A contract harvesting company cuts rice on small wet fields and can no longer find enough drivers. It needs a self-driving whole-crop rice combine on rubber tracks. The machine works unmanned by satellite guidance, but a person must be able to drive it between fields in any weather, and anyone beside it must be able to stop it. The company runs its own machines and pays for their repairs, so wearing parts must come out with hand tools, and bearings and drive parts must be ordinary trade sizes.

Mud, dust, wet straw and hard field banks are daily conditions. The machine travels by trailer and is kept in a low shed. Grain goes into trailers standing on the road beside the field.

The maker is a farm machinery works that welds its own steel. It handles sheets up to 3 by 1.5 m and has no money for press dies. It will build 200 a year, at a works cost of up to 48,000 dollars.

| Need | Target or limit |
|---|---|
| Engine power | 87 kW |
| Cutting width | 2.06 m |
| Cutting height | 100 to 800 mm |
| Grain carried | 900 kg, 1,500 litres |
| Unloading | 2.0 m beyond one side, over a 3.3 m trailer wall |
| Mean ground pressure, full | at most 35 kPa |
| Clearance between the tracks | at least 300 mm |
| Travel | 8 km/h; climbs 1 in 5 when full |
| Size when stowed | 5.7 m long, 2.9 m wide, 3.3 m high |
| Dry mass | at most 4,200 kg |
| Work between fuel stops | 5 hours at 70% power |
| Grain loss | at most 3% |
| On-board supply | 12 V |

The designer's answer:

**What the field asks**

1. **Worst load.** I assume 3,700 kg dry, 900 kg of paddy and 90 kg of fuel: 4,690 kg, or 46 kN. Climbing 1 in 5 with 15% rolling resistance takes 46 × (0.20 + 0.15) = 16 kN.

2. **Track width.** The outer rollers stand 1.54 m apart. Tracks 400 wide give 46 / (1.54 × 0.8) = 37 kPa, which is too much. At 500 wide it is 30 kPa. On a bank each track may rest on two axles: 11.5 kN an axle, or 5.8 kN for each 6305 bearing, about half its static rating. That holds while both wheels on the axle share the load. One wheel alone would put 11.5 × 101.5 / 57 = 20 kN on the nearer bearing, beyond its rating, so the axles need larger bearings, such as 6308, and driving along banks must be tested.

3. **Traction.** A nine-tooth sprocket on 90 pitch moves the machine 0.81 m a turn, so its effective radius is 129 mm. At 2 kNm each, two sprockets pull 31 kN. At 197 rpm they give 9.6 km/h. A bought hydrostatic transmission with a forced differential keeps both tracks driven in a turn.

**Threshing in a short body**

4. **One axial rotor.** A cross drum with straw walkers puts threshing and separating one behind the other. In a body 1.9 m long, a 0.6 m drum leaves 1.3 m of walkers, too little for wet straw. The rotor does both jobs along the same 1.4 m of concave. It is 620 across and turns at 665 rpm, so its teeth run at 0.31 × 69.6 = 22 m/s. Slotted bolt holes set the concave gap from 11 to 31 mm.

5. **Cleaning.** Two sieves and a stepped pan shake 30 mm at 290 rpm: 0.015 × 30.4² = 14 m/s², about 1.4 g. Shutters on the fan's inlets set the blast.

**Power to a dozen shafts**

6. **Belts, not oil.** Hydraulic motors at about 75% efficiency would lose 14 of the 55 kW that the threshing side may take. V-belts lose about 3, and the owner can change most of them. Each has a sprung idler.

7. **Two shaft sizes.** The work clutch passes 400 Nm, which the 200 and 355 pulleys turn into 710 Nm. That is 113 MPa of shear in a 31.75 shaft and 41 MPa in a 44.45 one, before keyways. So the engine's shaft and the main part of the counter shaft are 44.45 with keys. So is the rotor's journal: behind the 2:1 gearbox, rated 1,400 Nm, it can see 1,420 Nm before losses and 82 MPa, hence 42CrMo4. Most other shafts are 31.75 bright bar with 10 mm spring pins in common flange bearings.

8. **Choking.** The feeder's clutch slips at 250 Nm. It stops header and feeder alone, while the rotor clears itself.

**Cutting and lifting the crop**

9. **Header.** The knife uses 26 standard sections of 76.2 pitch. Its 2.06 m cut is wider than the tracks, which measure 1.75 m outside. A right-hand and a left-hand flight bring the crop to eight retracting fingers ahead of the feeder.

10. **Header lift.** I estimate 430 kg at 1.6 m and 140 kg at 0.55 m from the pivot: 7.5 kNm. A 50 mm cylinder at 12 MPa pushes 23.6 kN. Its shortest lever, with the header down, is 0.57 m, which gives 13.4 kNm.

**Grain over a 3.3 m wall**

11. **Screws, not a tipping bin.** A bin emptied 2 m beyond the side puts 900 kg about 2.4 m outside the track's edge. The dry machine resists with 3,700 kg at 0.88 m, so the margin is only 1.5 on level ground. Three screws in a column and boom keep the load inboard.

12. **Boom screw.** A 31.75 bar across 3.3 m sags 9 mm under its own weight; the screw has 7.6 mm of room. A 114.3 × 1.5 tube sags about 0.6 mm and needs no middle bearing.

13. **Boom lift.** Tube, screw and grain weigh 72 kg at 1.75 m, and the spout 6 kg at 3.3 m: 1.4 kNm when level. A 32 mm cylinder gives 9.65 kN × 0.36 m = 3.5 kNm there, and 2.7 kNm at 40°, where 1.1 is needed.

14. **Slew.** The motor gives 200 × 70/20 × 0.9 = 630 Nm. I estimate 410 Nm of friction in the greased bush. On a 1 in 5 slope the full boom's weight adds about 240, which is too much, so the machine must unload on flatter ground.

15. **Stowing.** Straight ahead, the boom would pass through the cab. At 40° to the left the machine is 2.95 m wide. At 31° it is 2.55 m.

**Fitting the rest in**

16. **Cab over engine.** The engine lies across the machine under the seat, which saves length. The antennas on the roof are the highest point, at 2.95 m.

17. **Electrics.** The supply is 12 V. The two supply rails are planned at 10 and 64 A, within the alternator's 80 A. A stop button at the left rear corner opens the relay that feeds fuel valve, hydraulic valves, clutches and slew motor. Cables and hoses follow the frame. Those to the header pass close to its pivot, and one loop lets the column slew.

**Making it**

- Frame, cab and header beams: sawn box section, welded. All but the two windscreen pillars are cut square.
- Walls, tanks, pans and panels: sheet of 1.2 to 3 mm, laser-cut and folded. A 40,000 dollar die for one panel would add 40 dollars a machine over five years, so no panel needs one. Thin sheet also serves the mass limit; thicker plate is kept for loaded places.
- Track wheels and most pulleys: cast iron, with only working faces turned.
- Rotor: tube core, laser-cut discs and tooth bars, 42CrMo4 journals.
- Roof, nose and two drive covers: thermoformed ASA, with draft and round edges.
- Chopper blades and comb: 450 HB wear steel, bolted.
- Bushes and guides in the reel and auger: acetal, which runs dry.
- Bought: engine, transmission, gearboxes, tracks, cylinders, bearings, belts, flighting, knife parts, glass, guidance.

**Assembly and service**

1. Weld the main frame; fit idlers, rollers, transmission, sprockets and tracks.
2. Fit battery, valves, unloader shaft and engine.
3. Build the thresher aside and lower it on.
4. Hang the feeder on its trunnions.
5. Fit grain tank, column, cradle and boom.
6. Fit header, then cab, radiator and last belts.
7. Fit fuel tank, hoods and panels.

The left door swings up over the chopper's belt; the lower belts lie behind a bolted skirt. With hood, chopper and comb off, and its crank shaft and hanger screws out, the sieve slides out at the rear. Tines, blades and cover vanes unbolt singly. The rotor's teeth and the concave's rub bars are welded on, so hand tools free them only with the whole rotor or concave. Both wear, so they must be bolted on instead.

**Check against the brief**

- Power and cutting width: met, 87 kW and 2.06 m.
- Cutting height: met, about 55 to 980 mm.
- Grain: **missed**. The tank has 1.5 m³ below its shoulder, but grain enters 2.1 m up and the level switch sits at 2.12 m, where about 1.4 m³ is in. Inlet and switch must go higher; the room beside the stowed boom, about 40 mm now, is to be worked out, the filling tested.
- Unloading: met on the right. The spout's mouth is 3.7 m up and 2.7 m out at 30°, and 4.2 m up and 2.4 m out at 40°. The boom itself clears a 3.3 m wall that stands about 1.3 m out at 30°, or 0.8 m at 40°.
- Ground pressure: met as a mean, 30 kPa; soft spots to be tested.
- Clearance: **missed**. The frame clears 342 mm, but the transmission case hangs at 270. The frame must rise with the transmission, 40 mm above the track frames, or the track would rub on it; the idlers shift to suit. That gives 310 mm, a height of 2.99 m and a lowest cut of about 95 mm.
- Travel: speed met, 9.6 km/h. Pull is sufficient; grip on wet soil to be tested.
- Size: met, at most 5.17 × 2.55 × 2.95 m.
- Mass: 3,700 kg is an estimate, to be weighed.
- Fuel: met by calculation. 61 kW burns about 17 litres an hour, so 105 litres last 6 hours.
- Grain loss: to be tested.
- Supply: met, 12 V.
- Wearing parts out with hand tools: **missed** for the rotor's teeth and the concave's rub bars, which are welded on.
- Stopping it from beside: **missed**. The one button is at the left rear corner, out of reach from the right and the front, and no sensor watches for people ahead. Both must be solved before unmanned work, with stop buttons at the other three corners and a safety-rated sensor for people ahead, tested in standing crop, all acting on two relays in series, since the contact of one can weld shut.
- Cost: not costed. Folded sheet, shared bar sizes and trade bearings serve it.

Trade-offs: travel and threshing can together ask for 38 + 55 = 93 kW, so the machine must slow in heavy crop. The feeder has no reverser, so a jam is cleared by hand. That I can't accept, for it risks hands: the feeder's shaft needs a hexagon end, and the left panel an opening in front of it, so that a bar winds the jam back, engine off. The sieve openings are fixed. The side panels stand 80 mm outside the cut on the left and 160 on the right, where the header's drive covers reach 225; they brush standing crop. The engine's shaft ends 0.5 mm from its bearing's stand, so a new belt there means unbolting the bearing and moving the engine aside. Belts wear, so the stand must be bolted on, not welded, and come off with its bearing.

**Next**

The model that follows has none of these changes yet.

1. Draw those for stopping, jams and axle bearings: they hold up its release.
2. Draw those for clearance, grain and wearing parts: a trial machine can run without them, the series can't.

design.py (build123d, millimetres) builds the pieces and their assembly, and ends with product, the parts list, where each made piece names the folder of its shop programs. Part 1 of 10:

FILE: design.py
"""Self-driving whole-crop rice combine on rubber tracks: 87 kW, 2.06 m header, one axial rotor.

x points to the driver's right, y forward, z up; y = 0 is the rear face of the fuel tank.
Pieces that repeat are built round their own origin and set out in PLACES; single ones are built
on the datum of their unit (the machine's, or the column's for the unloader).
"""

import math
from collections import namedtuple
from functools import cache

from build123d import *


def span(middle, size):
    return middle - size / 2, middle + size / 2


def polar(radius, degrees, centre=(0, 0)):
    return centre[0] + radius * math.cos(math.radians(degrees)), centre[1] + radius * math.sin(math.radians(degrees))


# ---- Sizes ----

# Stock sheet and plate
SKIN, LIGHT, WALL, HEAVY = 1.21, 1.52, 2.28, 3.04
PLATE, THICK, SLAB, PAD_T, BLOCK = 4.76, 6.35, 9.53, 12.7, 19.05
THIN_TUBE, LIGHT_TUBE, TUBE = 1.5, 2.3, 3  # walls of stock tube
SHAFT, BORE = 31.75, 31.85  # most cross shafts are 1-1/4 inch bright bar
PIN_D, PIN_L = 10, 60  # spring pin through hub and shaft
BIG_SHAFT = 44.45  # 1-3/4 inch, where the whole of the engine's or the rotor's torque passes, or several belts overhang
KEY_W, KEY_H, KEY_SUNK, KEY_L, SHAFT_PLAY = 14, 9, 5.5, 70, 0.04  # DIN 6885 B
KEYWAY_TOP, BIG_HUB_D = BIG_SHAFT / 2 - KEY_SUNK + KEY_H + 0.3, 75
# Thread diameter: pitch, clearance hole, spanner size, head height, nut height
METRIC = {3: (0.5, 3.4, 5.5, 2, 2.4), 6: (1, 6.6, 10, 4, 5.2), 8: (1.25, 9, 13, 5.3, 6.8), 10: (1.5, 11, 16, 6.4, 8.4),
          12: (1.75, 13.5, 18, 7.5, 10.8), 16: (2, 17.5, 24, 10, 14.8), 20: (2.5, 22, 30, 12.5, 18)}
X, Y, Z = Vector(1, 0, 0), Vector(0, 1, 0), Vector(0, 0, 1)
SIDES = (-1, 1)
CUT = Mode.SUBTRACT

# Main frame
FRAME_Z = 660  # top of the frame
RAIL = (50.8, 88.9, 4.76)  # box section: width, height, wall
RAIL_X, BEAM_Y = (-860, 1000), (550, 1330, 1895, 2160, 2620)
RAIL_Z, FRAME_LOW = FRAME_Z - RAIL[1] / 2, FRAME_Z - RAIL[1]
FRAME_REAR, FRAME_FRONT = BEAM_Y[0] - RAIL[0] / 2, BEAM_Y[-1] + RAIL[0] / 2
STUB_X, STUB_REAR, BUMPER_X = (610, 1000), 110, (160, 1050)  # the outrigger under the column
DECK_Z = FRAME_LOW + SLAB
KEEL, KEEL_X, BOLSTER, BOLSTER_Y = (76.2, 152.4, 4.76), 300, (127, 63.5, 4.76), (BEAM_Y[1], BEAM_Y[3])
KEEL_LOW = FRAME_LOW - KEEL[1]
BOLSTER_Z = KEEL_LOW - PAD_T - BOLSTER[1] / 2  # 340 of ground clearance
POST = (76.2, 76.2, 4.76)
LUG_H, LUG_GAP, FORK_PLAY = 42, 40, 1.5  # forks for the eyes of the cylinders

# Tracks: 500 wide, 56 links at 90
GAUGE, TRACK_W, TRACK_T, TRACK_LUG, TRACK_LINKS = 1250, 500, 28, 35, 56
ROLLER_D, IDLER_D, ROLLER_W = 200, 260, 50
ROLLER_Y, ROLLER_Z = [1020 + 308 * k for k in range(6)], TRACK_LUG + TRACK_T + ROLLER_D / 2
CARRIER, IDLER, SPROCKET = (1520, 390), (785, 290), (2840, 365)  # (y, z); the carrier holds the track off the rear bolster
SPROCKET_TEETH, SPROCKET_R, SPROCKET_W = 9, 115, 25.4
TRACK_WHEELS = [(ROLLER_Y[0], ROLLER_Z, ROLLER_D / 2), (ROLLER_Y[-1], ROLLER_Z, ROLLER_D / 2), (*SPROCKET, SPROCKET_R),
                (*CARRIER, ROLLER_D / 2), (*IDLER, IDLER_D / 2)]
TRACK_X = [side * GAUGE / 2 for side in SIDES]
CHEEK_GAP = 63.5  # between the two plates of a track frame
BOSS_D, BOSS_HALF, BEARING_AT = 76.2, 46, 20  # two 6305 bearings in each boss
HUB_AT, HUB_END, AXLE_END, NOSE_R = BEARING_AT + 17, 100, 126, 17.5  # the seal runs on the nose of the hub
STATIONS = [(x, *c) for x in TRACK_X for c in [*((y, ROLLER_Z) for y in ROLLER_Y), CARRIER, IDLER]]
ROLLER_STATIONS, IDLER_STATIONS = ([s for s in STATIONS if (s[1:] == IDLER) == idler] for idler in (False, True))
FORK_BOLT_Y, FORK_END, TENSION_Y, FORK_TRAVEL = (975, 1075), 1120, 1165, (-30, 38)  # the idler goes back to tighten the track, forward to fit it
AXLE_THREAD, LEG_WEB_AT = HUB_END - 6, 50

# Transmission and engine
MOUNT_Y = FRAME_FRONT + BLOCK
INPUT = (2850, 720)
CRANK, ENGINE_X, FLYWHEEL_X = (2390, 950), (330, 860), 245
ENGINE_FEET = [(x, y) for x in (400, 690) for y in BEAM_Y[3:]]
PUMP, ENGINE_FAN, ENGINE_FAN_R, SHROUD_X = (360, 2205, 990), (2320, 1260), 205, 895
SCREEN, SCREEN_D = (2280, 1260), 740  # the round air screen on the right
RADIATOR_X, RADIATOR_Y, RADIATOR_TOP = (930, 1040), (2015, 2545), 1540
SHROUD_PORT = (913, 1000)

TRANSMISSION = "hydrostatic transmission: travel and steering piston motor, forced-differential gearbox 20:1, brake"
ROLLER_BEARING = "ball bearing 6305-2RS, 25 x 62 x 17"
ENGINE = "diesel engine, 4 cylinders, turbocharged, 87 kW at 2400 rpm, with 12 V 80 A alternator, and an 8.5 cm3 gear pump on its SAE A drive"

# Thresher body
ROTOR, THRESHER_W, TOP_Z = (-460, 1760), 740, 1878  # the rotor's axis (x, z); inside width; top of the walls
WALL_IN = span(ROTOR[0], THRESHER_W)
WALL_OUT = span(ROTOR[0], THRESHER_W + 2 * WALL)
THRESHER_Y = (283, 2200)

# Cross shafts (y, z)
COUNTER, FEED, FAN, CHOPPER, SIEVE_CRANK = (2450, 1760), (2420, 1450), (2000, 930), (230, 1130), (590, 950)
AUGER_Z = 790
GRAIN, TAILINGS, UNLOAD = (1500, AUGER_Z), (1000, AUGER_Z), (2030, AUGER_Z)
DRUM, JACK, AUGER, REEL_PIVOT, REEL = (3370, 850), (3398, 690), (3790, 760), (3480, 1200), (4490, 1450)
# Each shaft's place, and the body that carries it
SHAFTS = {"engine": (CRANK, "frame"), "input": (INPUT, "frame"), "counter shaft": (COUNTER, "frame"), "feeder shaft": (FEED, "frame"),
          "fan": (FAN, "frame"), "chopper": (CHOPPER, "frame"), "sieve crank": (SIEVE_CRANK, "frame"), "grain auger": (GRAIN, "frame"),
          "tailings auger": (TAILINGS, "frame"), "unloader shaft": (UNLOAD, "frame"), "feeder drum": (DRUM, "header"), "jack shaft": (JACK, "header"),
          "cross auger": (AUGER, "header"), "reel countershaft": (REEL_PIVOT, "header"), "reel": (REEL, "reel arms")}

# Belts and pulleys: cogged narrow V-belts XPB in SPB grooves, ISO 4183
GROOVE_PITCH, GROOVE_W, GROOVE_DEPTH, BELT_H, GROOVE_TAPER = 19, 17, 17.5, 13, math.tan(math.radians(19))
HUB_D, HUB_L, SLEEVE_L = 58, 21, 45  # a pulley's hub, and its length beyond the rim; the length of a weld-on hub
Pulley = namedtuple("Pulley", "d grooves keyed hub", defaults=(False, HUB_L))  # a keyed one sits on a big shaft; the others are pinned
PULLEYS = {"Engine pulley": Pulley(150, 4, True, 2), "Work clutch": Pulley(200, 4, True, 4), "Unloader clutch": Pulley(125, 2, True, 2),
           "Wide pulley": Pulley(270, 4, True), "Work pulley": Pulley(355, 4, True), "Unloader pulley": Pulley(287, 2),
           "Small pulley": Pulley(130, 1), "Large pulley": Pulley(270, 1), "Triple pulley": Pulley(130, 3), "Medium pulley": Pulley(200, 3), "Header clutch": Pulley(270, 3),
           "Chopper drive pulley": Pulley(200, 3, True)}
LEFT_PLANES, REEL_PLANES = (-901, -946.3, -1012), (1107.04, 1159.74)
# Belt: its plane, then (shaft, pulley, side of the hub) of the driver and of the follower. The comments give rpm at 2,400 on the engine, and kW.
BELTS = {
    "Travel belt": (202.5, ("engine", "Engine pulley", 1), ("input", "Wide pulley", 1)),  # 1,300; 38
    "Work belt": (117.5, ("engine", "Work clutch", 1), ("counter shaft", "Work pulley", -1)),  # 1,330, the rotor 665; 55
    "Unloader belt": (11.5, ("engine", "Unloader clutch", 1), ("unloader shaft", "Unloader pulley", 1)),  # 1,010; 12
    "Chopper belt": (LEFT_PLANES[0], ("counter shaft", "Chopper drive pulley", 1), ("chopper", "Triple pulley", -1)),  # 2,090; 11
    "Fan belt": (LEFT_PLANES[1], ("counter shaft", "Small pulley", -1), ("fan", "Small pulley", -1)),  # 1,330; 5
    "Feeder belt": (LEFT_PLANES[2], ("counter shaft", "Triple pulley", -1), ("feeder shaft", "Header clutch", -1)),  # 620; 13
    "Grain belt": (LEFT_PLANES[0], ("fan", "Small pulley", -1), ("grain auger", "Large pulley", -1)),  # 620
    "Tailings belt": (LEFT_PLANES[1], ("grain auger", "Small pulley", -1), ("tailings auger", "Small pulley", -1)),  # 620
    "Sieve belt": (LEFT_PLANES[0], ("tailings auger", "Small pulley", -1), ("sieve crank", "Large pulley", -1)),  # 290
    "Header belt": (-9, ("feeder shaft", "Triple pulley", 1), ("jack shaft", "Medium pulley", -1)),  # 400; 7
    "First reel belt": (REEL_PLANES[0], ("cross auger", "Small pulley", 1), ("reel countershaft", "Large pulley", 1)),  # 87
    "Second reel belt": (REEL_PLANES[1], ("reel countershaft", "Small pulley", 1), ("reel", "Large pulley", 1)),  # 41
}
# Clutch: the diameter of its armature, how far it reaches beyond the rim, and the way to the tab that holds the coil still
Clutch = namedtuple("Clutch", "d reach tab")
CLUTCHES = {"Work clutch": Clutch(190, 42, Y), "Unloader clutch": Clutch(150, 38, Y), "Header clutch": Clutch(190, 22, Z)}
COIL_D, COIL_BORE, COIL_L, TAB_AT, TAB_T, ANCHOR_L = 150, 65, 21.5, 115, 6, 146
WORK_CLUTCH = "electromagnetic clutch pulley 200, 4 SPB grooves, 1-3/4 keyed bore, for a 150 coil, 400 Nm"
UNLOADER_CLUTCH = "electromagnetic clutch pulley 125, 2 SPB grooves, 1-3/4 keyed bore, for a 150 coil, 60 Nm"
HEADER_CLUTCH = "electromagnetic clutch pulley 270, 3 SPB grooves, 1-1/4 bore, for a 150 coil, slips at 250 Nm"
HEAVY_HOLES, HEAVY_T, HEAVY_L, HEAVY_SCREW_Z = 148.5, 14, 44, 37  # two-bolt flange bearing, 209 pattern
HEAVY_BEARING = "sealed self-aligning two-bolt flange bearing 209, 1-3/4 bore, holes 148.5, with set screw"
STAND_X = -93  # the face of the stand that carries the outer end of the engine's shaft
FLANGE_HOLES, FLANGE_T, INSERT_L, SET_SCREW_Z = 90.5, 12, 33, 27  # two-bolt flange bearing, LFTC 206 pattern
FLANGE_BEARING = "sealed self-aligning flange bearing LFTC 206, 1-1/4 bore, holes 90.5, with set screw"
BOX_FOOT, SOCKET_FLOOR, SOCKET_END, SOCKET_PIN, SOCKET_RACE = 105, 32, 66, 49, (30, 36)  # the small bevel gearboxes, from the crossing of their axes
BEVEL_BOX = "bevel gearbox 1:1, sealed, 150 Nm, with two slotted sockets"
FLOAT, FLOATING = 4, (5, 6, 8, 9)  # in these sockets the shaft and its pin stand off, for what the weldments are out

# Rotor, concave and cleaner
ROTOR_D, ROTOR_DISC_D, ROTOR_DISC_Y, NOSE_D, NOSE_END = 620, 480, (330, 850, 1370, 1890), 304.8, 2170
CORE, CORE_REAR, PLUG_SPAN = (152.4, TUBE), 320, 110  # the rotor's tube; each journal is welded into two plugs
TOOTH_BARS, TOOTH_PITCH = 6, 100
RAIL_BOX = (31.75, 31.75, TUBE)
CONCAVE_R, CONCAVE_Y, GRATE_L = THRESHER_W / 2 - RAIL_BOX[0] - HEAVY, 485, 234
GRATES = 6
CONCAVE_BOLTS = [(CONCAVE_Y + (k + 0.5) * GRATE_L, ROTOR[1] + 28) for k in range(GRATES)]
RUB_BARS, RUB_BAR_H, SLOTS, SLOT_PITCH = 8, 9, 20, 8  # the slots' pitch is an angle
SHELF_Z, GEARBOX_Z, GEARBOX_FEET, ECCENTRIC_PIN = 1400, 1640, (-335, -125, 125, 335), 12
COUPLING_Y, COUPLING_KEY, JOURNAL_Y = (2252, 2353), 2291, (NOSE_END - PLUG_SPAN - 20, 2335)
RAMP = [(2258, 1125), (2258, 1388), (2140, 1388), (CONCAVE_Y + GRATES * GRATE_L + 2 + WALL, 1425)]
APRON_R, TRUNNION_D, PIVOT_BOSS = 159, 65, (88.9, 287.3, 356.8)  # round the feeder's pivot; the boss's diameter, and its ends from the middle
GEARBOX = "bevel gearbox 2:1, 1400 Nm out, 1-3/4 through shaft in two axle tubes with feet, curved-tooth coupling bored 1-3/4"
AXLE_TUBE_X, AXLE_TUBE_D, AXLE_BELL_D, AXLE_BELL_L = (-845, 50), 64, 100, 50  # a bell at each end holds the bearing
SCREW_D, TROUGH_R = 130, 72
SCREW_PITCH, FLIGHT_L, LIFT_FLIGHT_L = 120, 730, 485  # the longer screws have two lengths, end to end
FAN_R, FAN_BLADES, FAN_HATCH, FAN_INLET, STRAP = 168, 5, 350, 250, 205
SHUTTER, SHUTTER_OPEN = (1850, 1080), 25
THROW, HANGER_Y, HANGER_Z, BUSH_SEAT = 15, 1820, (1210, 1370), 22  # the sieve's stroke is twice the throw
ECCENTRIC = (SIEVE_CRANK[0] + THROW, SIEVE_CRANK[1])
ECCENTRIC_SECTION = [(0, 0), (39, 0), (39, SLEEVE_L - 20), (35, SLEEVE_L - 20), (35, SLEEVE_L - 1), (34, SLEEVE_L), (0, SLEEVE_L)]
SHOULDER = 10
SIEVE_W = THRESHER_W - 2 * (BLOCK + SHOULDER)
SIEVE_IN = span(ROTOR[0], SIEVE_W - 2 * WALL)
CHOPPER_X, BLADE_AT, BLADE_TIP, BLADE_W, BLADE_BEVEL = [-760 + 118 * k for k in range(6)], 52, 135, 50, 25
COMB_Z, COMB_Y, LEDGE_W = 1090, (315, 378, 450), 21  # the tips of the shear comb, the roots of its fingers, and its front edge
LIFT_X, LIFT_TUBE, BOOT_HALF, BOOT_TOP = 5, (152.4, LIGHT_TUBE), 80, 85  # the two upright screws
BOOT_REACH = LIFT_X - WALL_OUT[1]
LIFT_START = 47  # the flight reaches down round the socket, into the stream from the auger
HEAD_Z = {"grain": 2100, "tailings": 1370}
BOOT_BOLTS = [(side * 102, z) for side in SIDES for z in (45, -65)]

# Rotor cover
COVER_TOP, COVER_FLAT, HATCH_Y, HATCH_W, HATCH_UP = 2150, 230, (1310, 2140), 140, 90
COVER_SECTION = [(-940, TOP_Z), (-892, TOP_Z), (-874, 1925), (ROTOR[0] - COVER_FLAT, COVER_TOP), (ROTOR[0] + COVER_FLAT, COVER_TOP), (-90, 1975), (-90, TOP_Z), (-25, TOP_Z)]
CAMERA = (-397, 2265)

# Grain tank
TANK_X, TANK_Y, SHOULDER_Z, TANK_TOP = (LIFT_X + BOOT_REACH, 1060), (580, 1865), 2230, 2520
BULGE_Y, BULGE_Z = 530, (2000, 2040)
TURRET = [(TANK_X[1], 800), (420, 800), (180, 1200), (180, TANK_Y[1])]  # stands back from the stowed boom
TANK_ENDS = [(TANK_Y[0] - WALL, BEAM_Y[0], -1), (TANK_Y[1] + WALL, BEAM_Y[2], 1)]  # the outer face, the beam beside it, and the way to that beam
TANK_LEG_X, SILL_X = (104, 125), (690, 890)
LID_X, LID_Y = (330, 960), (1010, 1800)
TANK_PLUG, TANK_WINDOW = (730, 1850), ((710, 835), (2145, 2340))

# Unloader
COLUMN, BOOM_Z, STOWED, BOOM_OFFSET = (825, 245), 2420, 31, 320  # stowed so many degrees left of straight ahead
HEAD = Pos(*COLUMN, BOOM_Z) * Rot(0, 0, STOWED)  # y along the boom, x along its pivot
BOOM = HEAD * Pos(-BOOM_OFFSET, 0, 0)
SIDEWAYS, OUTWARD = Vector(*polar(1, STOWED)), Vector(*polar(1, STOWED + 90))
TUBE_D, NECK, ELBOW_R, ELBOW_L, BIG_SCREW_D = 203.2, (152.4, TUBE), 103, 290, 185
NECK_IN = 69.5  # how near a neck comes to the axis of its elbow
SPOUT_AT, SPOUT_L, SPOUT_DROP, SLEEVE_DROP, BAND_AT, CRADLE_AT = 3335, 190, 150, 400, 1960, 2505
RING_D, RING_BOLTS = 256, 234
CORE_ENDS = (90, SPOUT_AT + 65)
CHEEK_AT, FORK_AT, BOOM_CORE, STUB_IN = (335, 425), 380, (114.3, THIN_TUBE), 160  # along the boom; the tube of its screw, and how far the stubs reach into it
RING_L, PIVOT_D, COLLAR_D, KEEPER_BOLTS = 114, 140, 180, [(y, 122) for y in (-25, 25)]  # the boom's pivot
HATCH_ANGLE, HATCH_Z = 165, 40
SLEW_Z, SLEW_L, MOTOR_DECK_Z = 1546, 140, 1670  # the slew bearing
GEAR_Z, GEAR_MODULE, RING_TEETH, PINION_TEETH, MOTOR_ANGLE = SLEW_Z + SLEW_L + 6, 4, 70, 20, -25
KEEPER_Z = GEAR_Z + BLOCK + 1
SPACER_L = KEEPER_Z - MOTOR_DECK_Z - PAD_T
MOTOR = polar(GEAR_MODULE * (RING_TEETH + PINION_TEETH) / 2, MOTOR_ANGLE, COLUMN)
SPACERS = [polar(175, a, COLUMN) for a in (20, -75, -125)]
COLUMN_POST = (STUB_X[0], 270)
COLLAR_Z, GUARD_Y, POST_FACE, KEEPER_PIN = 1985, 52, 90, 35
BOOM_EYES = [(HEAD * Pos(-60, u, z - BOOM_Z)).position for u, z in ((150, COLLAR_Z + PAD_T + LUG_H), (FORK_AT, 2300))]
CRADLE_X = (BOOM * Pos(0, CRADLE_AT, 0)).position.X
SLEW_MOTOR = "planetary gear motor 12 V 300 W, 200 Nm at 7 rpm, with current limit, brake and angle sensor"

# Feeder and header
FEEDER_W, FEEDER_HALF, DRUM_D, DRUM_HALF, SLAT_X = 600, 160, 203.2, 230, 200
SPROCKET_TUBE = (50.8, TUBE)
FEEDER_SLOPE = math.degrees(math.atan2(DRUM[1] - FEED[1], DRUM[0] - FEED[0]))
HEADER_MID, CUT_W = -40, 2060
HEADER_IN, HEADER_OUT = span(HEADER_MID, CUT_W), span(HEADER_MID, CUT_W + 2 * HEAVY)
AUGER_D, AUGER_CORE, AUGER_HALF, PAN_R, HEADER_TOP = 480, 279.4, 960, 255, 1136
BACK_Y = AUGER[0] - PAN_R - WALL
HEADER_BEAM, HEADER_BEAM_Z = (76.2, 76.2, TUBE), (558, HEADER_TOP - 38.1)
CHEEK_BOLTS = [(BACK_Y - HEADER_BEAM[0] / 2, z) for z in (640, 735, 830, 925)]
HEADER_EYES = [(-290, FRAME_FRONT + LUG_H, RAIL_Z), (-290, BACK_Y - HEADER_BEAM[0] - LUG_H, HEADER_BEAM_Z[0])]
FRONT_Y, FINGER_PITCH, FINGER_L, FINGER_D, FINGER_HUB_D = 4310, 60, 200, 15.875, 63.5
FINGER_X = [ROTOR[0] + FINGER_PITCH * (k - 3.5) for k in range(8)]
# The fingers swing on a crank that stands still: out in front of the drum, drawn in behind it
FINGER_THROW, FINGER_TIMING = 40, -25
FINGER_CRANK, CRANK_PIN_X = polar(FINGER_THROW, FINGER_TIMING, AUGER), span(ROTOR[0], len(FINGER_X) * FINGER_PITCH + 0.3)
BUSH_DISC_X, SHAFT_DISC_X, AUGER_DISC_D = 0, 600, AUGER_CORE - 4.2
CHAIN_X, CHAIN_PITCH, CHAIN_TEETH = 1045, 15.875, (15, 32)  # roller chain No. 50
RIB_X = 30

# Cutter bar: the standard 76.2 knife pitch
KNIFE, KNIFE_PITCH, SECTIONS = (4275, AUGER[1] - PAN_R), 76.2, 26
SECTION_T, SECTION_BEVEL, SECTION_EDGE = 2.66, 22, [(37.9, 26), (7, 80)]
SECTION_X = [HEADER_MID + (k - (SECTIONS - 1) / 2) * KNIFE_PITCH for k in range(SECTIONS)]
RIVETS = [(x + side * 25.4, KNIFE[0] + 10) for x in SECTION_X for side in SIDES]
GUARD_X = [HEADER_MID + (2 * k - SECTIONS / 2 + 1.5) * KNIFE_PITCH for k in range(SECTIONS // 2)]
ROCKER_ARM, ROCKER, ROCKER_Z, BALL_L, CRANK_ANGLE = 120, (1062, KNIFE[0] - 110), KNIFE[1] + SHOULDER, 24, 80
KNIFE_PIN = (ROCKER[0], ROCKER[1] + ROCKER_ARM, KNIFE[1])
CLIP_X, CLIP_T = [GUARD_X[k] for k in (1, 3, 6, 9, 11)], 5
PITMAN_ENDS = [Vector(ROCKER[0] + ROCKER_ARM, *polar(KNIFE_PITCH / 2, CRANK_ANGLE, JACK)), Vector(ROCKER[0] + ROCKER_ARM, ROCKER[1], ROCKER_Z + BLOCK + BALL_L / 2)]
CRANK_X = PITMAN_ENDS[0].X - BALL_L / 2 - PAD_T

# Reel
REEL_R, REEL_BARS, REEL_PHASE, FEATHER = 450, 5, 82, 60  # FEATHER: how far the second spider lies off centre
BAR_AT = [polar(REEL_R, REEL_PHASE + 360 * k / REEL_BARS, REEL) for k in range(REEL_BARS)]
BAR_X, SPIDER_X, TINE_CRANK_X = (-1060, 958), (-1030, 925), 940
TINE_X, TINE_D = range(-960, 880, 140), 5
TINE_EYE, TINE_COIL, TINE_BEND, TINE_RUNS = 6.6, (15, 2, 5.5), (20, 60), (8, 38, 65, 70)  # radius; radius, turns, pitch; angle, radius; the straights between
ARM_IN = span(HEADER_MID, CUT_W + 2 * (HEAVY + LUG_GAP))
REEL_EYES, REEL_SLIDE = [(3960, 800), (3900, 1330)], (0, 20)
CAM_X, CAM_D = (ARM_IN[1] - 2 * SPACER_L - 22.23, ARM_IN[1] - 2 * SPACER_L), 200  # two spacers off the arm
COVER_X, COVER_T = (1135, 1215), 3
LOWER_COVER = [(3300, 590, 90), (3850, 450, 200), (4290, 450, 70), (4290, 880, 90), (3800, 950, 200), (3300, 920, 90)]
UPPER_COVER = [(3370, 1085, 70), (3975, 1130, 300), (4630, 1300, 90), (4705, 1500, 90), (4590, 1680, 90), (3985, 1540, 300), (3370, 1290, 70)]
LOWER_STUDS, UPPER_STUDS = [(3480, 840), (4120, 790), (4200, 660)], [(3760, 1280), (4110, 1372)]
# Guards of the header belt, of the chain and first reel belt, and of the work pulley
BELT_GUARD_X, BELT_GUARD_STUDS = ROTOR[0] + FEEDER_W / 2 + COVER_X[1] - COVER_T - HEADER_IN[1], [(2720, 1250), (3200, 900)]
BELT_GUARD = [(2368, 1386), (2325, 1470), (2400, 1545), (2950, 1425), (3190, 1370), (3440, 1090), (3440, 790), (3335, 770), (3325, 597)]
CHAIN_GUARD_X, CHAIN_GUARD_STUDS = 1131, [(3420, 980), (3720, 637)]
CHAIN_GUARD = [(3320, 612), (3840, 612), (3900, 690), (3900, 800), (3760, 1040), (3600, 1320), (3540, 1360), (3400, 1360), (3335, 1270), (3320, 1060)]
PULLEY_HOOD = [(2225, 1720), (2225, 1850), (2330, 1955), (2585, 1955), (2690, 1850), (2690, 1580)]
DIVIDER_X, DIVIDER_Z, DIVIDER_TIP = span(HEADER_MID, CUT_W + 124), (565, 900), (4830, 615)

# Left side
LEFT_X, SILL, PANEL_TOP, PANEL_BOLT_X = -1100, 1280, TOP_Z + SKIN, -975
PANEL_Y, PANEL_CREASE, SEAM = (130, 1700, 2100, 2204, 2860), (1780, 1850), 5
SKIRT = [(-1058, SILL), (-1102, SILL), (-1150, 1215), (-1150, 800), (-1115, 700)]
SKIRT_RAIL, SKIRT_RAIL_X, SKIRT_BOLT_Y, BRACKET_Y = (38.1, 38.1, TUBE), -1076, (300, 950, 1600, 1900, 2350, 2700), (620, 1720, 2580)
RETURN_X, LATCH_Y, LATCH_Z, STOP = -1010, (170, 335), (1570, 1755), (-1046, 1620)
LID_AXIS, LID_HINGE_Y, LID_SWING = (-1003, TOP_Z + 8.5), (400, 1000, 1620), 75  # the left door swings up
NOSE_Z, NOSE = (1502, 1905), [(LEFT_X, 1800), (400, 1800), (400, 2855), (LEFT_X, 2855, 130)]  # the formed cover ahead of the thresher
NOSE_BOX, NOSE_STAYS = ((LEFT_X, -50), (PANEL_Y[3] + 3, 2855), NOSE_Z), [(-700, 2581), (-220, 2581)]
LAMP_POST = (SKIRT_RAIL_X, 2902, 1850)
MIRROR, WORK_LAMP, SIGNAL_Z = (-1155, 2770), (-1200, 2980), 1400

# Rear
FUEL_T, FUEL_FEET, STRAP_X = 1.9, [(x, y) for x in (-853, -66) for y in (138, 196)], -690  # the feet stand over the thresher's walls
FUEL_PLAN = [(155, 225), (155, 0), (-925, 0), (-965, 70), (-965, 225)]
FUEL_Z, FILLER, FUEL_OUTLET = (SHELF_Z + HEAVY + BLOCK, 1855), (5, 150), (100, 190)
OIL_Y, OIL_SECTION, GAUGE_X, GAUGE_Z = (25, 225), [(155, 1335), (395, 1335), (395, 1810), (350, 1860), (155, 1860)], 290, (1440, 1790)
OIL_PLUG = (215, 1815)
HOOD_X, HOOD_SECTION = (-992, 35), [(-20, 855), (-20, 1320), (90, SHELF_Z), (240, SHELF_Z)]

# Right side
RIGHT_X, HEM, CREASE, LEAN = 1150, [(130, 1117), (1828, 1002)], [(130, 2030), (2015, 2130)], 0.14
ENGINE_DOOR = [(1832, 720), (2830, 720), (2830, 1700), (2275, 2150), (2030, 2150), (1832, 1460)]
SMALL_SCREEN = [(2010, 1720), (2480, 1720), (2130, 2020)]
SUCTION, SUCTION_ANGLE, SUCTION_L, SCREEN_RING = (100, 64), 172, 440, 25
SUCTION_PORT, SCREEN_BOLT = polar(SCREEN_D / 2 + 25, SUCTION_ANGLE, SCREEN), 395
DUCT_Y, DUCT_Z, DUCT_HOLES = (1872, 2670), (735, 1690), [(1968, 1090), (1968, 900)]
SCREEN_MOTOR = "rotary air screen 740, holes 1.5, on a worm gear motor 12 V 40 W, 6 Nm at 40 rpm, with its cross strap"
DOOR_STAYS = [(y, z) for y in (BEAM_Y[2] + 38.1, BEAM_Y[4] - 38.1) for z in (850, 1525)]  # they lie along the sides of the cab's legs

# Cab
CAB_TUBE, CAB_X, CAB_POST_X, PILLAR_Y = (50.8, 50.8, TUBE), (225, 1000), (300, 1000), (2125, BEAM_Y[4] + 50.8, 3330)
CAB_HALF, FOOT_BOLT = CAB_TUBE[0] / 2, 48
CAB_IN, CAB_OUT = (CAB_X[0] + CAB_HALF, CAB_X[1] - CAB_HALF), (CAB_X[0] - CAB_HALF, CAB_X[1] + CAB_HALF)
PULLEY_HOOD_X = (-48, CAB_OUT[0] - LIGHT)
FLOOR_Z, SEAT_Z, DASH_Z, EAVES_Z, ROOF_Z, GLASS = 1250, 1600, 1775, 2740, 2870, 5
CAB_REAR, RISER_Y, CAB_FRONT, BROW_Y = PILLAR_Y[0] - CAB_HALF, PILLAR_Y[1] - CAB_HALF, PILLAR_Y[2] + CAB_HALF, 3590
SCREEN_RISE = Vector(0, BROW_Y - CAB_FRONT - CAB_HALF, EAVES_Z - DASH_Z)
ROOF, ROOF_STAYS = [(150, 2050, 70), (1080, 2050, 70), (1080, 3660, 110), (150, 3660, 110)], [(x, y) for y in (2250, PILLAR_Y[2]) for x in CAB_X]
WAIST = [(CAB_REAR, 2250), (2700, 2250), (2900, 1880), (CAB_FRONT + 2 * CAB_HALF, DASH_Z)]  # top edge of the left wall
REAR_WINDOW, HINGE_Z = ((300, 925), (2300, 2690)), (1560, 2450)
SEAT, STEERING, CONSOLE, TERMINAL = (630, 2400), (630, 3170), (335, 2900), (CAB_X[0], 3075)
CLEANER, EXHAUST = (30, 2040), (620, BEAM_Y[2] + CAB_TUBE[0])
DOOR_AXIS, DOOR_GAP, DOOR_SWING = (CAB_OUT[1] + 12, PILLAR_Y[2] - 8), 4, 80
DOOR_EDGE = [(2850, FLOOR_Z - 20), (2850, 1725), (PILLAR_Y[1] + 12, 1860)]  # it clears the engine door
STEP_Y, STEP_Z, STEP_X = (2840, 3095), (650, 950), (CAB_IN[1], 1140)
LATCH_L, GRAB = 32, (CAB_OUT[1] - 14.4, DOOR_EDGE[0][0])  # the cam of the door's latch turns behind the grab tube

DOOR_HINGE = "spring hinge for a glass door, self-closing with 10 Nm, bonded leaf"
LATCH = "quarter-turn latch for a 22.5 hole, 32 long, with L handle, detent and stops"
LID_HINGE = "friction hinge 80, 15 Nm, stop at 75 degrees, one leaf to weld"
FILLER_SET = "weld-on filler neck 76 with vented bayonet cap"

# Electrics and hydraulics
ANTENNAS, ANTENNA_BAR_X = [(-240, PILLAR_Y[2], ROOF_Z + RAIL_BOX[0]), (880, 2650, ROOF_Z)], (-345, 1030)
TRAY_X, BATTERY, FUSE_BOX, VALVES, FILTER = (136, 470), (230, 790), (400, 790), (290, 1150), (345, 200)
CONTROLLER, COMPUTER, LOOM_HOLE, BACK_HOLE = (325, 2430), (918, 2430), (325, 2220), (927, 1650)
BOARD, BOARD_HOLES, BOARD_LIFT, BOARD_T = (100, 140), [(x, y) for x in (-45, 45) for y in (-65, 65)], 8, 1.6
BOARD_Z = SEAT_Z + WALL + THICK + BOARD_LIFT
PLUG_X, PLUG_Y = CONTROLLER[0] + 30.5, [CONTROLLER[1] + 13.2 * k for k in range(4, -5, -1)]  # three solenoids, a clutch, the supply, a clutch, three solenoids
CAN_PLUG, SENSOR_PLUG = (CONTROLLER[0] - 33.5, CONTROLLER[1] + 52), (CONTROLLER[0] - 42, CONTROLLER[1] - 47)
REAR_LAMP, LEVEL_SWITCH = (755, 1690), (300, 2120)
STOP_BUTTON = "emergency stop button for a 22.5 hole, latching, 1 NC, 12 V 10 A"

# Belt tensioners, each on the slack run of its belt, its arm within 45 degrees of the run
BELT_IDLER_D, ARM_T, POST_D = 125, 7, 50.8
# By the idler's grooves: the two pieces, the arm, the housing's length and width, the flange, and the length of the M10 bolt
Arm = namedtuple("Arm", "name idler reach length width flange bolt inset")
ARMS = {1: Arm("Tensioner", "Belt idler", 100, 79, 36, 58, 90, 10), 4: Arm("Wide tensioner", "Wide belt idler", 175, 99, 48, 78, 110, 11)}
# The post stands on a face at that x, or lies along a tube; spare grooves of the idler lie next to the arm.
# force: the newtons at the idler to which the housing is turned by its scale, before its bolt clamps it.
Tensioner = namedtuple("Tensioner", "post body face pivot angle force spare", defaults=(0,))
TENSIONERS = {
    "Travel belt": Tensioner("Header belt post", "frame", CAB_POST_X[0], (BEAM_Y[4] + CAB_HALF + POST_D / 2, 940), 0, 900),
    "Work belt": Tensioner("Header belt post", "frame", CAB_X[0], (2310, SEAT_Z - CAB_TUBE[0] - POST_D / 2), 237, 700),
    "Unloader belt": Tensioner("Middle belt post", "frame", STAND_X, (2485, 820), 180, 300, 1),
    "Chopper belt": Tensioner("Short belt post", "frame", WALL_OUT[0], (1915, 1455), 200, 150),
    "Fan belt": Tensioner("Middle belt post", "frame", WALL_OUT[0], (2365, 1330), 265, 180),
    "Feeder belt": Tensioner("Long belt post", "frame", WALL_IN[0], (2630, 1500), 130, 450),
    "Grain belt": Tensioner("Short belt post", "frame", WALL_OUT[0], (1705, 755), 15, 100),
    "Tailings belt": Tensioner("Middle belt post", "frame", WALL_OUT[0], (1155, 735), 345, 150),
    "Sieve belt": Tensioner("Short belt post", "frame", WALL_OUT[0], (805, 815), 200, 110),
    "Header belt": Tensioner("Header belt post", "header", ROTOR[0] + FEEDER_W / 2 + HEAVY, (2965, 1210), 345, 450),
    "First reel belt": Tensioner("Middle belt post", "header", HEADER_OUT[1], (3575, 895), 310, 190),
    "Second reel belt": Tensioner("Middle belt post", "reel arms", ARM_IN[1] + PAD_T, (4030, 1370), 55, 60),
}
RIBS = {name: PULLEYS[driver[1]].grooves for name, (_, driver, _) in BELTS.items()}
GROOVES = {name: 1 if ribs == 1 else 4 for name, ribs in RIBS.items()}
RIBBED = {grooves: [name for name in BELTS if GROOVES[name] == grooves] for grooves in ARMS}
SET_TO = {grooves: ", ".join(f"{TENSIONERS[name].force}" for name in names) for grooves, names in RIBBED.items()}
TENSIONER = {grooves: f"rubber-sprung belt tensioner, arm {arm.reach}, up to {force} N, with a sealed idler 125, {grooves} x SPB; set in turn to {SET_TO[grooves]} N"
             for (grooves, arm), force in zip(ARMS.items(), (450, 900))}
POST_BELTS = {"Short belt post": "Grain belt", "Middle belt post": "Unloader belt", "Long belt post": "Feeder belt", "Header belt post": "Header belt"}


# ---- Features ----


def spot(axis, at, u, v):
    """The point (u, v) of the plane across an axis: (y, z) across x, (x, z) across y, (x, y) across z."""
    return Vector({"x": (at, u, v), "y": (u, at, v), "z": (u, v, at)}[axis])


def along(point, way, clock=None):
    """The place whose z axis points that way from the point; its x axis lies toward clock."""
    clock = clock or (X if abs(Vector(way).X) < 0.5 else Y)
    clock = Vector(clock) - Vector(way).normalized() * Vector(clock).dot(Vector(way).normalized())
    return Plane(point, x_dir=clock, z_dir=way).location


def outline(points, axis="z", at=0):
    """A sketch through corners (u, v); a third number rounds that corner."""
    corners, runs = [spot(axis, at, *p[:2]) for p in points], []
    for k, (p, corner) in enumerate(zip(points, corners)):
        back, on = (corners[k - 1] - corner).normalized(), (corners[(k + 1) % len(corners)] - corner).normalized()
        radius, half = p[2] if len(p) > 2 else 0, math.radians(back.get_angle(on)) / 2
        crown = corner + (back + on).normalized() * (radius / math.sin(half) - radius) if radius else None
        runs.append((corner + back * (radius / math.tan(half)), crown, corner + on * (radius / math.tan(half))))
    edges = []
    for run, following in zip(runs, runs[1:] + runs[:1]):
        edges += [Edge.make_three_point_arc(*run)] if run[1] is not None else []
        edges += [Edge.make_line(run[2], following[0])] if (run[2] - following[0]).length > 1e-6 else []
    return Face(Wire(edges))


def oblong(u, v, r=0):
    return [(u[0], v[0], r), (u[1], v[0], r), (u[1], v[1], r), (u[0], v[1], r)]


def tangents(wheels):
    """For wheels (u, v, radius) in anticlockwise order, the angle at which a band leaves each for the next."""
    return [math.degrees(math.atan2(b[1] - a[1], b[0] - a[0]) - math.acos((a[2] - b[2]) / math.dist(a[:2], b[:2])))
            for a, b in zip(wheels, wheels[1:] + wheels[:1])]


def band(wheels, grow=0, axis="x", at=0):
    """The line of a band drawn tight round the wheels, grow further out."""
    leave, edges = tangents(wheels), []
    for k, (a, b) in enumerate(zip(wheels, wheels[1:] + wheels[:1])):
        lap = (leave[k] - leave[k - 1]) % 360
        edges.append(Edge.make_three_point_arc(*(spot(axis, at, *polar(a[2] + grow, leave[k] - lap * f, a)) for f in (1, 0.5, 0))))
        edges.append(Edge.make_line(*(spot(axis, at, *polar(w[2] + grow, leave[k], w)) for w in (a, b))))
    return Wire(edges)


def plate(axis, ends, points, mode=Mode.ADD):
    """Extrudes an outline along an axis, from one end to the other."""
    extrude(outline(points, axis, min(ends)), amount=abs(ends[1] - ends[0]), dir=spot(axis, 1, 0, 0), mode=mode)


def link(axis, ends, wheels, mode=Mode.ADD):
    """Extrudes the outline that wraps some circles: a lever, an oval flange, a slot."""
    extrude(Face(band(wheels, 0, axis, min(ends))), amount=abs(ends[1] - ends[0]), dir=spot(axis, 1, 0, 0), mode=mode)


def block(x, y, z, r=0, axis="z", mode=Mode.ADD):
    ends, u, v = {"x": (x, y, z), "y": (y, x, z), "z": (z, x, y)}[axis]
    plate(axis, ends, oblong(u, v, r), mode)


def rod(a, b, d, mode=Mode.ADD):
    add(Solid.make_cylinder(d / 2, (Vector(b) - Vector(a)).length, Plane(a, z_dir=Vector(b) - Vector(a))), mode=mode)


def discs(axis, ends, d, *centres, mode=Mode.ADD):
    """Cylinders along an axis, one on each centre, or on the axis itself."""
    planes = [Plane(spot(axis, min(ends), *c[:2]), z_dir=spot(axis, 1, 0, 0)) for c in centres or [(0, 0)]]
    add([Solid.make_cylinder(d / 2, abs(ends[1] - ends[0]), plane) for plane in planes], mode=mode)


def holes(axis, ends, d, *centres):
    discs(axis, ends, d, *centres, mode=CUT)


def windows(axis, ends, outlines):
    extrude([outline(points, axis, min(ends)) for points in outlines], amount=abs(ends[1] - ends[0]), dir=spot(axis, 1, 0, 0), mode=CUT)


def turned(profile, mode=Mode.ADD):
    """Revolves a half section (radius, z) about z."""
    revolve(outline(profile, "y"), Axis.Z, mode=mode)


def ring_profile(bore, outside, z0, z1, edge=0.5):
    """Half section of a sleeve with its four edges chamfered."""
    a, b = bore / 2, outside / 2
    return [(a + edge, z0), (b - edge, z0), (b, z0 + edge), (b, z1 - edge), (b - edge, z1), (a + edge, z1), (a, z1 - edge), (a, z0 + edge)]


def box_tube(section, length):
    """Box section (width, height, wall) along z."""
    w, h, wall = section
    block(span(0, w), span(0, h), (0, length), 1.5 * wall)
    block(span(0, w - 2 * wall), span(0, h - 2 * wall), (0, length), 0.5 * wall, mode=CUT)


def round_tube(d, wall, length):
    discs("z", (0, length), d)
    holes("z", (0, length), d - 2 * wall)


def cross_holes(*heights):
    holes("x", (-100, 100), PIN_D, *((0, z) for z in heights))


def strip(axis, ends, points):
    """The flats of a sheet whose bends all run along one axis; a point (u, v, from, to) has ends of its own."""
    lines = [[spot(axis, end, *p[:2]) for end in p[2:] or ends] for p in points]
    return [[a[0], a[1], b[1], b[0]] for a, b in zip(lines, lines[1:])]


def flat(axis, at, points):
    return [spot(axis, at, *p) for p in points]


def lip(a, b, way):
    """A flange on the edge from a to b."""
    return [Vector(a), Vector(b), Vector(b) + way, Vector(a) + way]


def sides_of(corners):
    return list(zip(corners, corners[1:] + corners[:1]))


def shared(a, b):
    """Whether two edges lie on one line and overlap."""
    way = (a[1] - a[0]).normalized()
    low, high = sorted((p - a[0]).dot(way) for p in b)
    return all((p - a[0]).cross(way).length < 0.01 for p in b) and min(high, (a[1] - a[0]).length) - max(low, 0) > 1


def normal_of(corners):
    return sum((a.cross(b) for a, b in sides_of(corners)), Vector()).normalized()


def folded(t, toward, *flats, crease=0):
    """A sheet of thickness t, bent where a flat meets the first one before it; other meeting edges are open seams.
    The flats are one face of the sheet, and the metal lies on the side of the first that toward points to.
    A long bend is rounded over the width that crease gives."""
    flats, bends = [[Vector(p) for p in f] for f in flats], []
    if normal_of(flats[0]).dot(toward) < 0:
        flats[0].reverse()
    setback = [[0] * len(f) for f in flats]
    for k in range(1, len(flats)):
        meeting = lambda: [(j, m, n) for j in range(k) for m, a in enumerate(sides_of(flats[j])) for n, b in enumerate(sides_of(flats[k])) if shared(a, b)]
        j, m, n = meeting()[0]
        a, b = sides_of(flats[j])[m], sides_of(flats[k])[n]
        if (a[1] - a[0]).dot(b[1] - b[0]) > 0:
            flats[k].reverse()
        for count, (j, m, n) in enumerate(meeting()):
            first, second, edge = normal_of(flats[j]), normal_of(flats[k]), sides_of(flats[k])[n]
            angle, hollow = first.get_angle(second), second.cross(edge[1] - edge[0]).dot(first) > 0
            lead, radius = math.tan(math.radians(angle) / 2), round(t * (4 if angle < 40 and (edge[1] - edge[0]).length > 1200 else 1.25), 1)
            radius = round(crease / math.radians(angle)) if crease and (edge[1] - edge[0]).length > 600 else radius
            setback[j][m] = setback[k][n] = (radius + t * hollow) * lead if count == 0 else t * (lead * hollow + 0.6)
            bends += [(j, m, k, n, angle, hollow, radius)] if count == 0 else []
    trimmed = []
    for corners, backs in zip(flats, setback):
        normal, points = normal_of(corners), []
        inward = [normal.cross(b - a).normalized() for a, b in sides_of(corners)]
        for n, corner in enumerate(corners):
            p, q, cos = inward[n - 1], inward[n], inward[n - 1].dot(inward[n])
            points.append(corner + (p * (backs[n - 1] - backs[n] * cos) + q * (backs[n] - backs[n - 1] * cos)) / (1 - cos * cos))
        trimmed.append(points)
    solids = [Solid.extrude(Face(Wire.make_polygon(points)), normal_of(points) * t) for points in trimmed]
    for j, m, k, n, angle, hollow, radius in bends:
        (a, b), normal = sides_of(trimmed[j])[m], normal_of(trimmed[j])
        way = (b - a).normalized()
        low, high = sorted((p - a).dot(way) for p in sides_of(trimmed[k])[n])
        p, q = a + way * max(low, 0), a + way * min(high, (b - a).length)
        hinge = Axis(p + normal * (radius + t), -way) if hollow else Axis(p - normal * radius, way)
        solids.append(Solid.revolve(Face(Wire.make_polygon([p, q, q + normal * t, p + normal * t])), angle, hinge))
    add(solids[0].fuse(*solids[1:], tol=1e-4).clean() if bends else solids)


def rolled(axis, ends, t, centre, radius, angles, tails=(0, 0)):
    """A sheet rolled anticlockwise to an inner radius between two angles, with a straight tail at each end."""
    at = lambda r, angle, run=0: spot(axis, min(ends), *polar(run, angle + 90, polar(r, angle, centre)))
    edges = [Edge.make_three_point_arc(*(at(r, a) for a in (angles[0], sum(angles) / 2, angles[1]))) for r in (radius, radius + t)]
    for angle, run in zip(angles, (-tails[0], tails[1])):
        points = [at(radius, angle), at(radius, angle, run), at(radius + t, angle, run), at(radius + t, angle)]
        edges += [Edge.make_line(a, b) for a, b in zip(points, points[1:]) if (a - b).length > 1e-6]
    extrude(Face(Wire(edges)), amount=abs(ends[1] - ends[0]), dir=spot(axis, 1, 0, 0))


# A row of bolts: heads bear at the points, shanks point one way through pieces that are grip thick.
# They end in the tapped piece named by into, in a "nut" with a nylon insert, or in a "weld nut"; all but those with nuts go in with thread locker.
Bolts = namedtuple("Bolts", "d length way points through grip into")
# The walls of these tubes are too thin to tap: each thread is a bush, welded in flush.
BUSHED = ("Cross auger drum", "Side rail", "Cross beam", "Skirt rail", "Short pillar", "Long pillar", "Roof rail", "Antenna bar")
BUSH_WALL = 3


def places(name):
    return PLACES.get(name, [Location()])


def bolt_lines(name):
    """(row, head, way) of each bolt of a piece, in the piece's own coordinates."""
    lines = {}
    for row in BOLTS + SHOULDER_SCREWS + HUB_SCREWS + FINGER_THREADS:
        for place in places(name) if name in (*row.through, row.into) else []:
            for point in row.points:
                head, tip = ((place.inverse() * Pos(Vector(point) + row.way * run)).position for run in (0, 1))
                lines[tuple(round(v, 1) for v in (*head, *tip))] = (row, head, tip - head)
    return list(lines.values())


def own_bolts(name, body):
    """Those of bolt_lines that pass through the body."""
    box = body.bounding_box(optimal=False)
    inside = lambda p: all(a - 0.01 < v < b + 0.01 for a, v, b in zip(box.min, p, box.max))
    return [(row, head, way) for row, head, way in bolt_lines(name) if any(inside(head + way * run) for run in range(row.length + 1))]


def bolt_holes(name, body):
    """Clearance holes where bolts pass through the piece, tapped ones where they end in it."""
    bore = lambda row: METRIC[row.d][1] if name != row.into else row.d + 2 * BUSH_WALL * (name in BUSHED)
    add([Solid.make_cylinder(bore(row) / 2, row.length + 6, Plane(head - way, z_dir=way)) for row, head, way in own_bolts(name, body)], mode=CUT)


def tapped(name, body):
    """The threads of a bought unit that bolts go into."""
    return [thread(False, row.d, head + way * row.grip, head + way * (row.length + 5)) for row, head, way in own_bolts(name, body) if row.into == name]


def thread(male, d, start, end):
    return {"male": male, "d": d, "pitch": METRIC[d][0], "from": list(start), "to": list(end)}


def bolt_places(d, length):
    return [along(p, -row.way) for row in BOLTS if (row.d, row.length) == (d, length) for p in row.points]


def nut_places(kind, d):
    return [along(Vector(p) + row.way * row.grip, row.way) for row in BOLTS if ("weld bush" if row.into in BUSHED else row.into, row.d) == (kind, d) for p in row.points]


def hexagon(d, ends):
    plate("z", ends, [polar(METRIC[d][2] / math.sqrt(3), 60 * k) for k in range(6)])


def hex_bolt(d, length):
    hexagon(d, (0, METRIC[d][3]))
    discs("z", (-length, 0), d)


def weld_nut(d):
    discs("z", (0, 2), 2 * d + 6.5)
    hex_nut(d)


def weld_bush(d):
    round_tube(d + 2 * BUSH_WALL - 0.1, BUSH_WALL - 0.05, 1.5 * d)


def lock_nut(d):
    discs("z", (0, METRIC[d][4] + 0.3 * d), 0.87 * METRIC[d][2])
    holes("z", (0, 2 * d), d)
    hex_nut(d)


def hex_nut(d):
    hexagon(d, (0, METRIC[d][4]))
    holes("z", (0, METRIC[d][4]), d)


def spoked_wheel(d):
    """A cast track wheel: hub, web with five windows, and rim, all drafted from the middle of the web."""
    r, hub, mid = d / 2, HUB_END - HUB_AT, HUB_END - HUB_AT - 2 - ROLLER_W / 2
    web = lambda side: [(25, mid + side * 8), (28, mid + side * 5), (r - 14, mid + side * 5), (r - 11, mid + side * 8)]
    turned([(12.5, 1), (13.5, 0), (NOSE_R - 0.8, 0), (NOSE_R, 1.5), (NOSE_R, 11), (24, 11), *web(-1), (r - 10, mid - 25), (r - 0.6, mid - 25), (r, mid),
            (r - 0.6, mid + 25), (r - 10, mid + 25), *web(1)[::-1], (24, hub), (13.5, hub), (12.5, hub - 1)])
    window = r / 2 - 27
    with PolarLocations(r / 2 + 7, 5):
        add(Solid.revolve(outline([(0, mid - 6), (window + 0.3, mid - 6), (window, mid), (window + 0.3, mid + 6), (0, mid + 6)], "y"), 360, Axis.Z), mode=CUT)


def toothed(teeth, root, tip, root_half, tip_half):
    """Outline of a sprocket with a tooth on +x; the half widths are angles."""
    return [(*polar(r, 360 * k / teeth + a), round_) for k in range(teeth)
            for r, a, round_ in ((root, -root_half, (tip - root) / 4), (tip, -tip_half, (tip - root) / 10), (tip, tip_half, (tip - root) / 10), (root, root_half, (tip - root) / 4))]


def forked(point, way, across=X):
    """The places of the two lugs that hold an eye at the point; they stand out that way from their base."""
    return [along(Vector(point) - way * LUG_H + across * (side * (LUG_GAP + SLAB) / 2), across, way) for side in SIDES]


def rim_width(grooves):
    return GROOVE_PITCH * grooves + 5


def groove(d, z):
    """Four corners of a V groove, in the order of rising z."""
    foot = GROOVE_W / 2 - GROOVE_DEPTH * GROOVE_TAPER
    return [(d / 2, z - GROOVE_W / 2), (d / 2 - GROOVE_DEPTH, z - foot), (d / 2 - GROOVE_DEPTH, z + foot), (d / 2, z + GROOVE_W / 2)]


def groove_middles(grooves):
    return [(k - (grooves - 1) / 2) * GROOVE_PITCH for k in range(grooves)]


def pulley_dish(r, half, side, hub=HUB_D / 2):
    """The recess between rim and hub; the small pulleys are solid."""
    return [(r - 24, side * half), (r - 25, side * 9), (r - 28, side * 6), (hub + 4, side * 6), (hub + 1, side * 9)] if r > 75 else []


def bore_of(row):
    return BIG_SHAFT + SHAFT_PLAY if row.keyed else BORE


def hub_of(row):
    return BIG_HUB_D if row.keyed else HUB_D


def keyway(ends):
    """Through a hub along z, on its +x side."""
    block((0, KEYWAY_TOP), span(0, KEY_W), ends, mode=CUT)


def keyseats(name, length):
    """Round-ended seats for those keys that lie on a big shaft along z."""
    for at in (place.inverse() * at for place in places(name) for at in KEYS):
        if math.hypot(at.position.X, at.position.Y) < 0.01 and 0 < at.position.Z < length:
            link("x", (BIG_SHAFT / 2 - KEY_SUNK, BIG_SHAFT), [(0, z, KEY_W / 2) for z in span(at.position.Z, KEY_L)], CUT)


def pulley(name):
    """Cast rim, web and hub; the outside of the rim, the grooves, the bore and the hub's faces are turned."""
    row = PULLEYS[name]
    r, half, hub, bore = row.d / 2, rim_width(row.grooves) / 2, hub_of(row) / 2, bore_of(row) / 2
    turned([(bore, 1 - half), (bore + 1, -half), (hub, -half), *pulley_dish(r, half, -1, hub)[::-1], (r, -half), *(p for z in groove_middles(row.grooves) for p in groove(row.d, z)),
            (r, half), *pulley_dish(r, half, 1, hub), (hub, half), (hub - row.hub / 40, half + row.hub), (bore + 1, half + row.hub), (bore, half + row.hub - 1)])
    keyway((-half, half + row.hub)) if row.keyed else cross_holes(half + row.hub / 2)
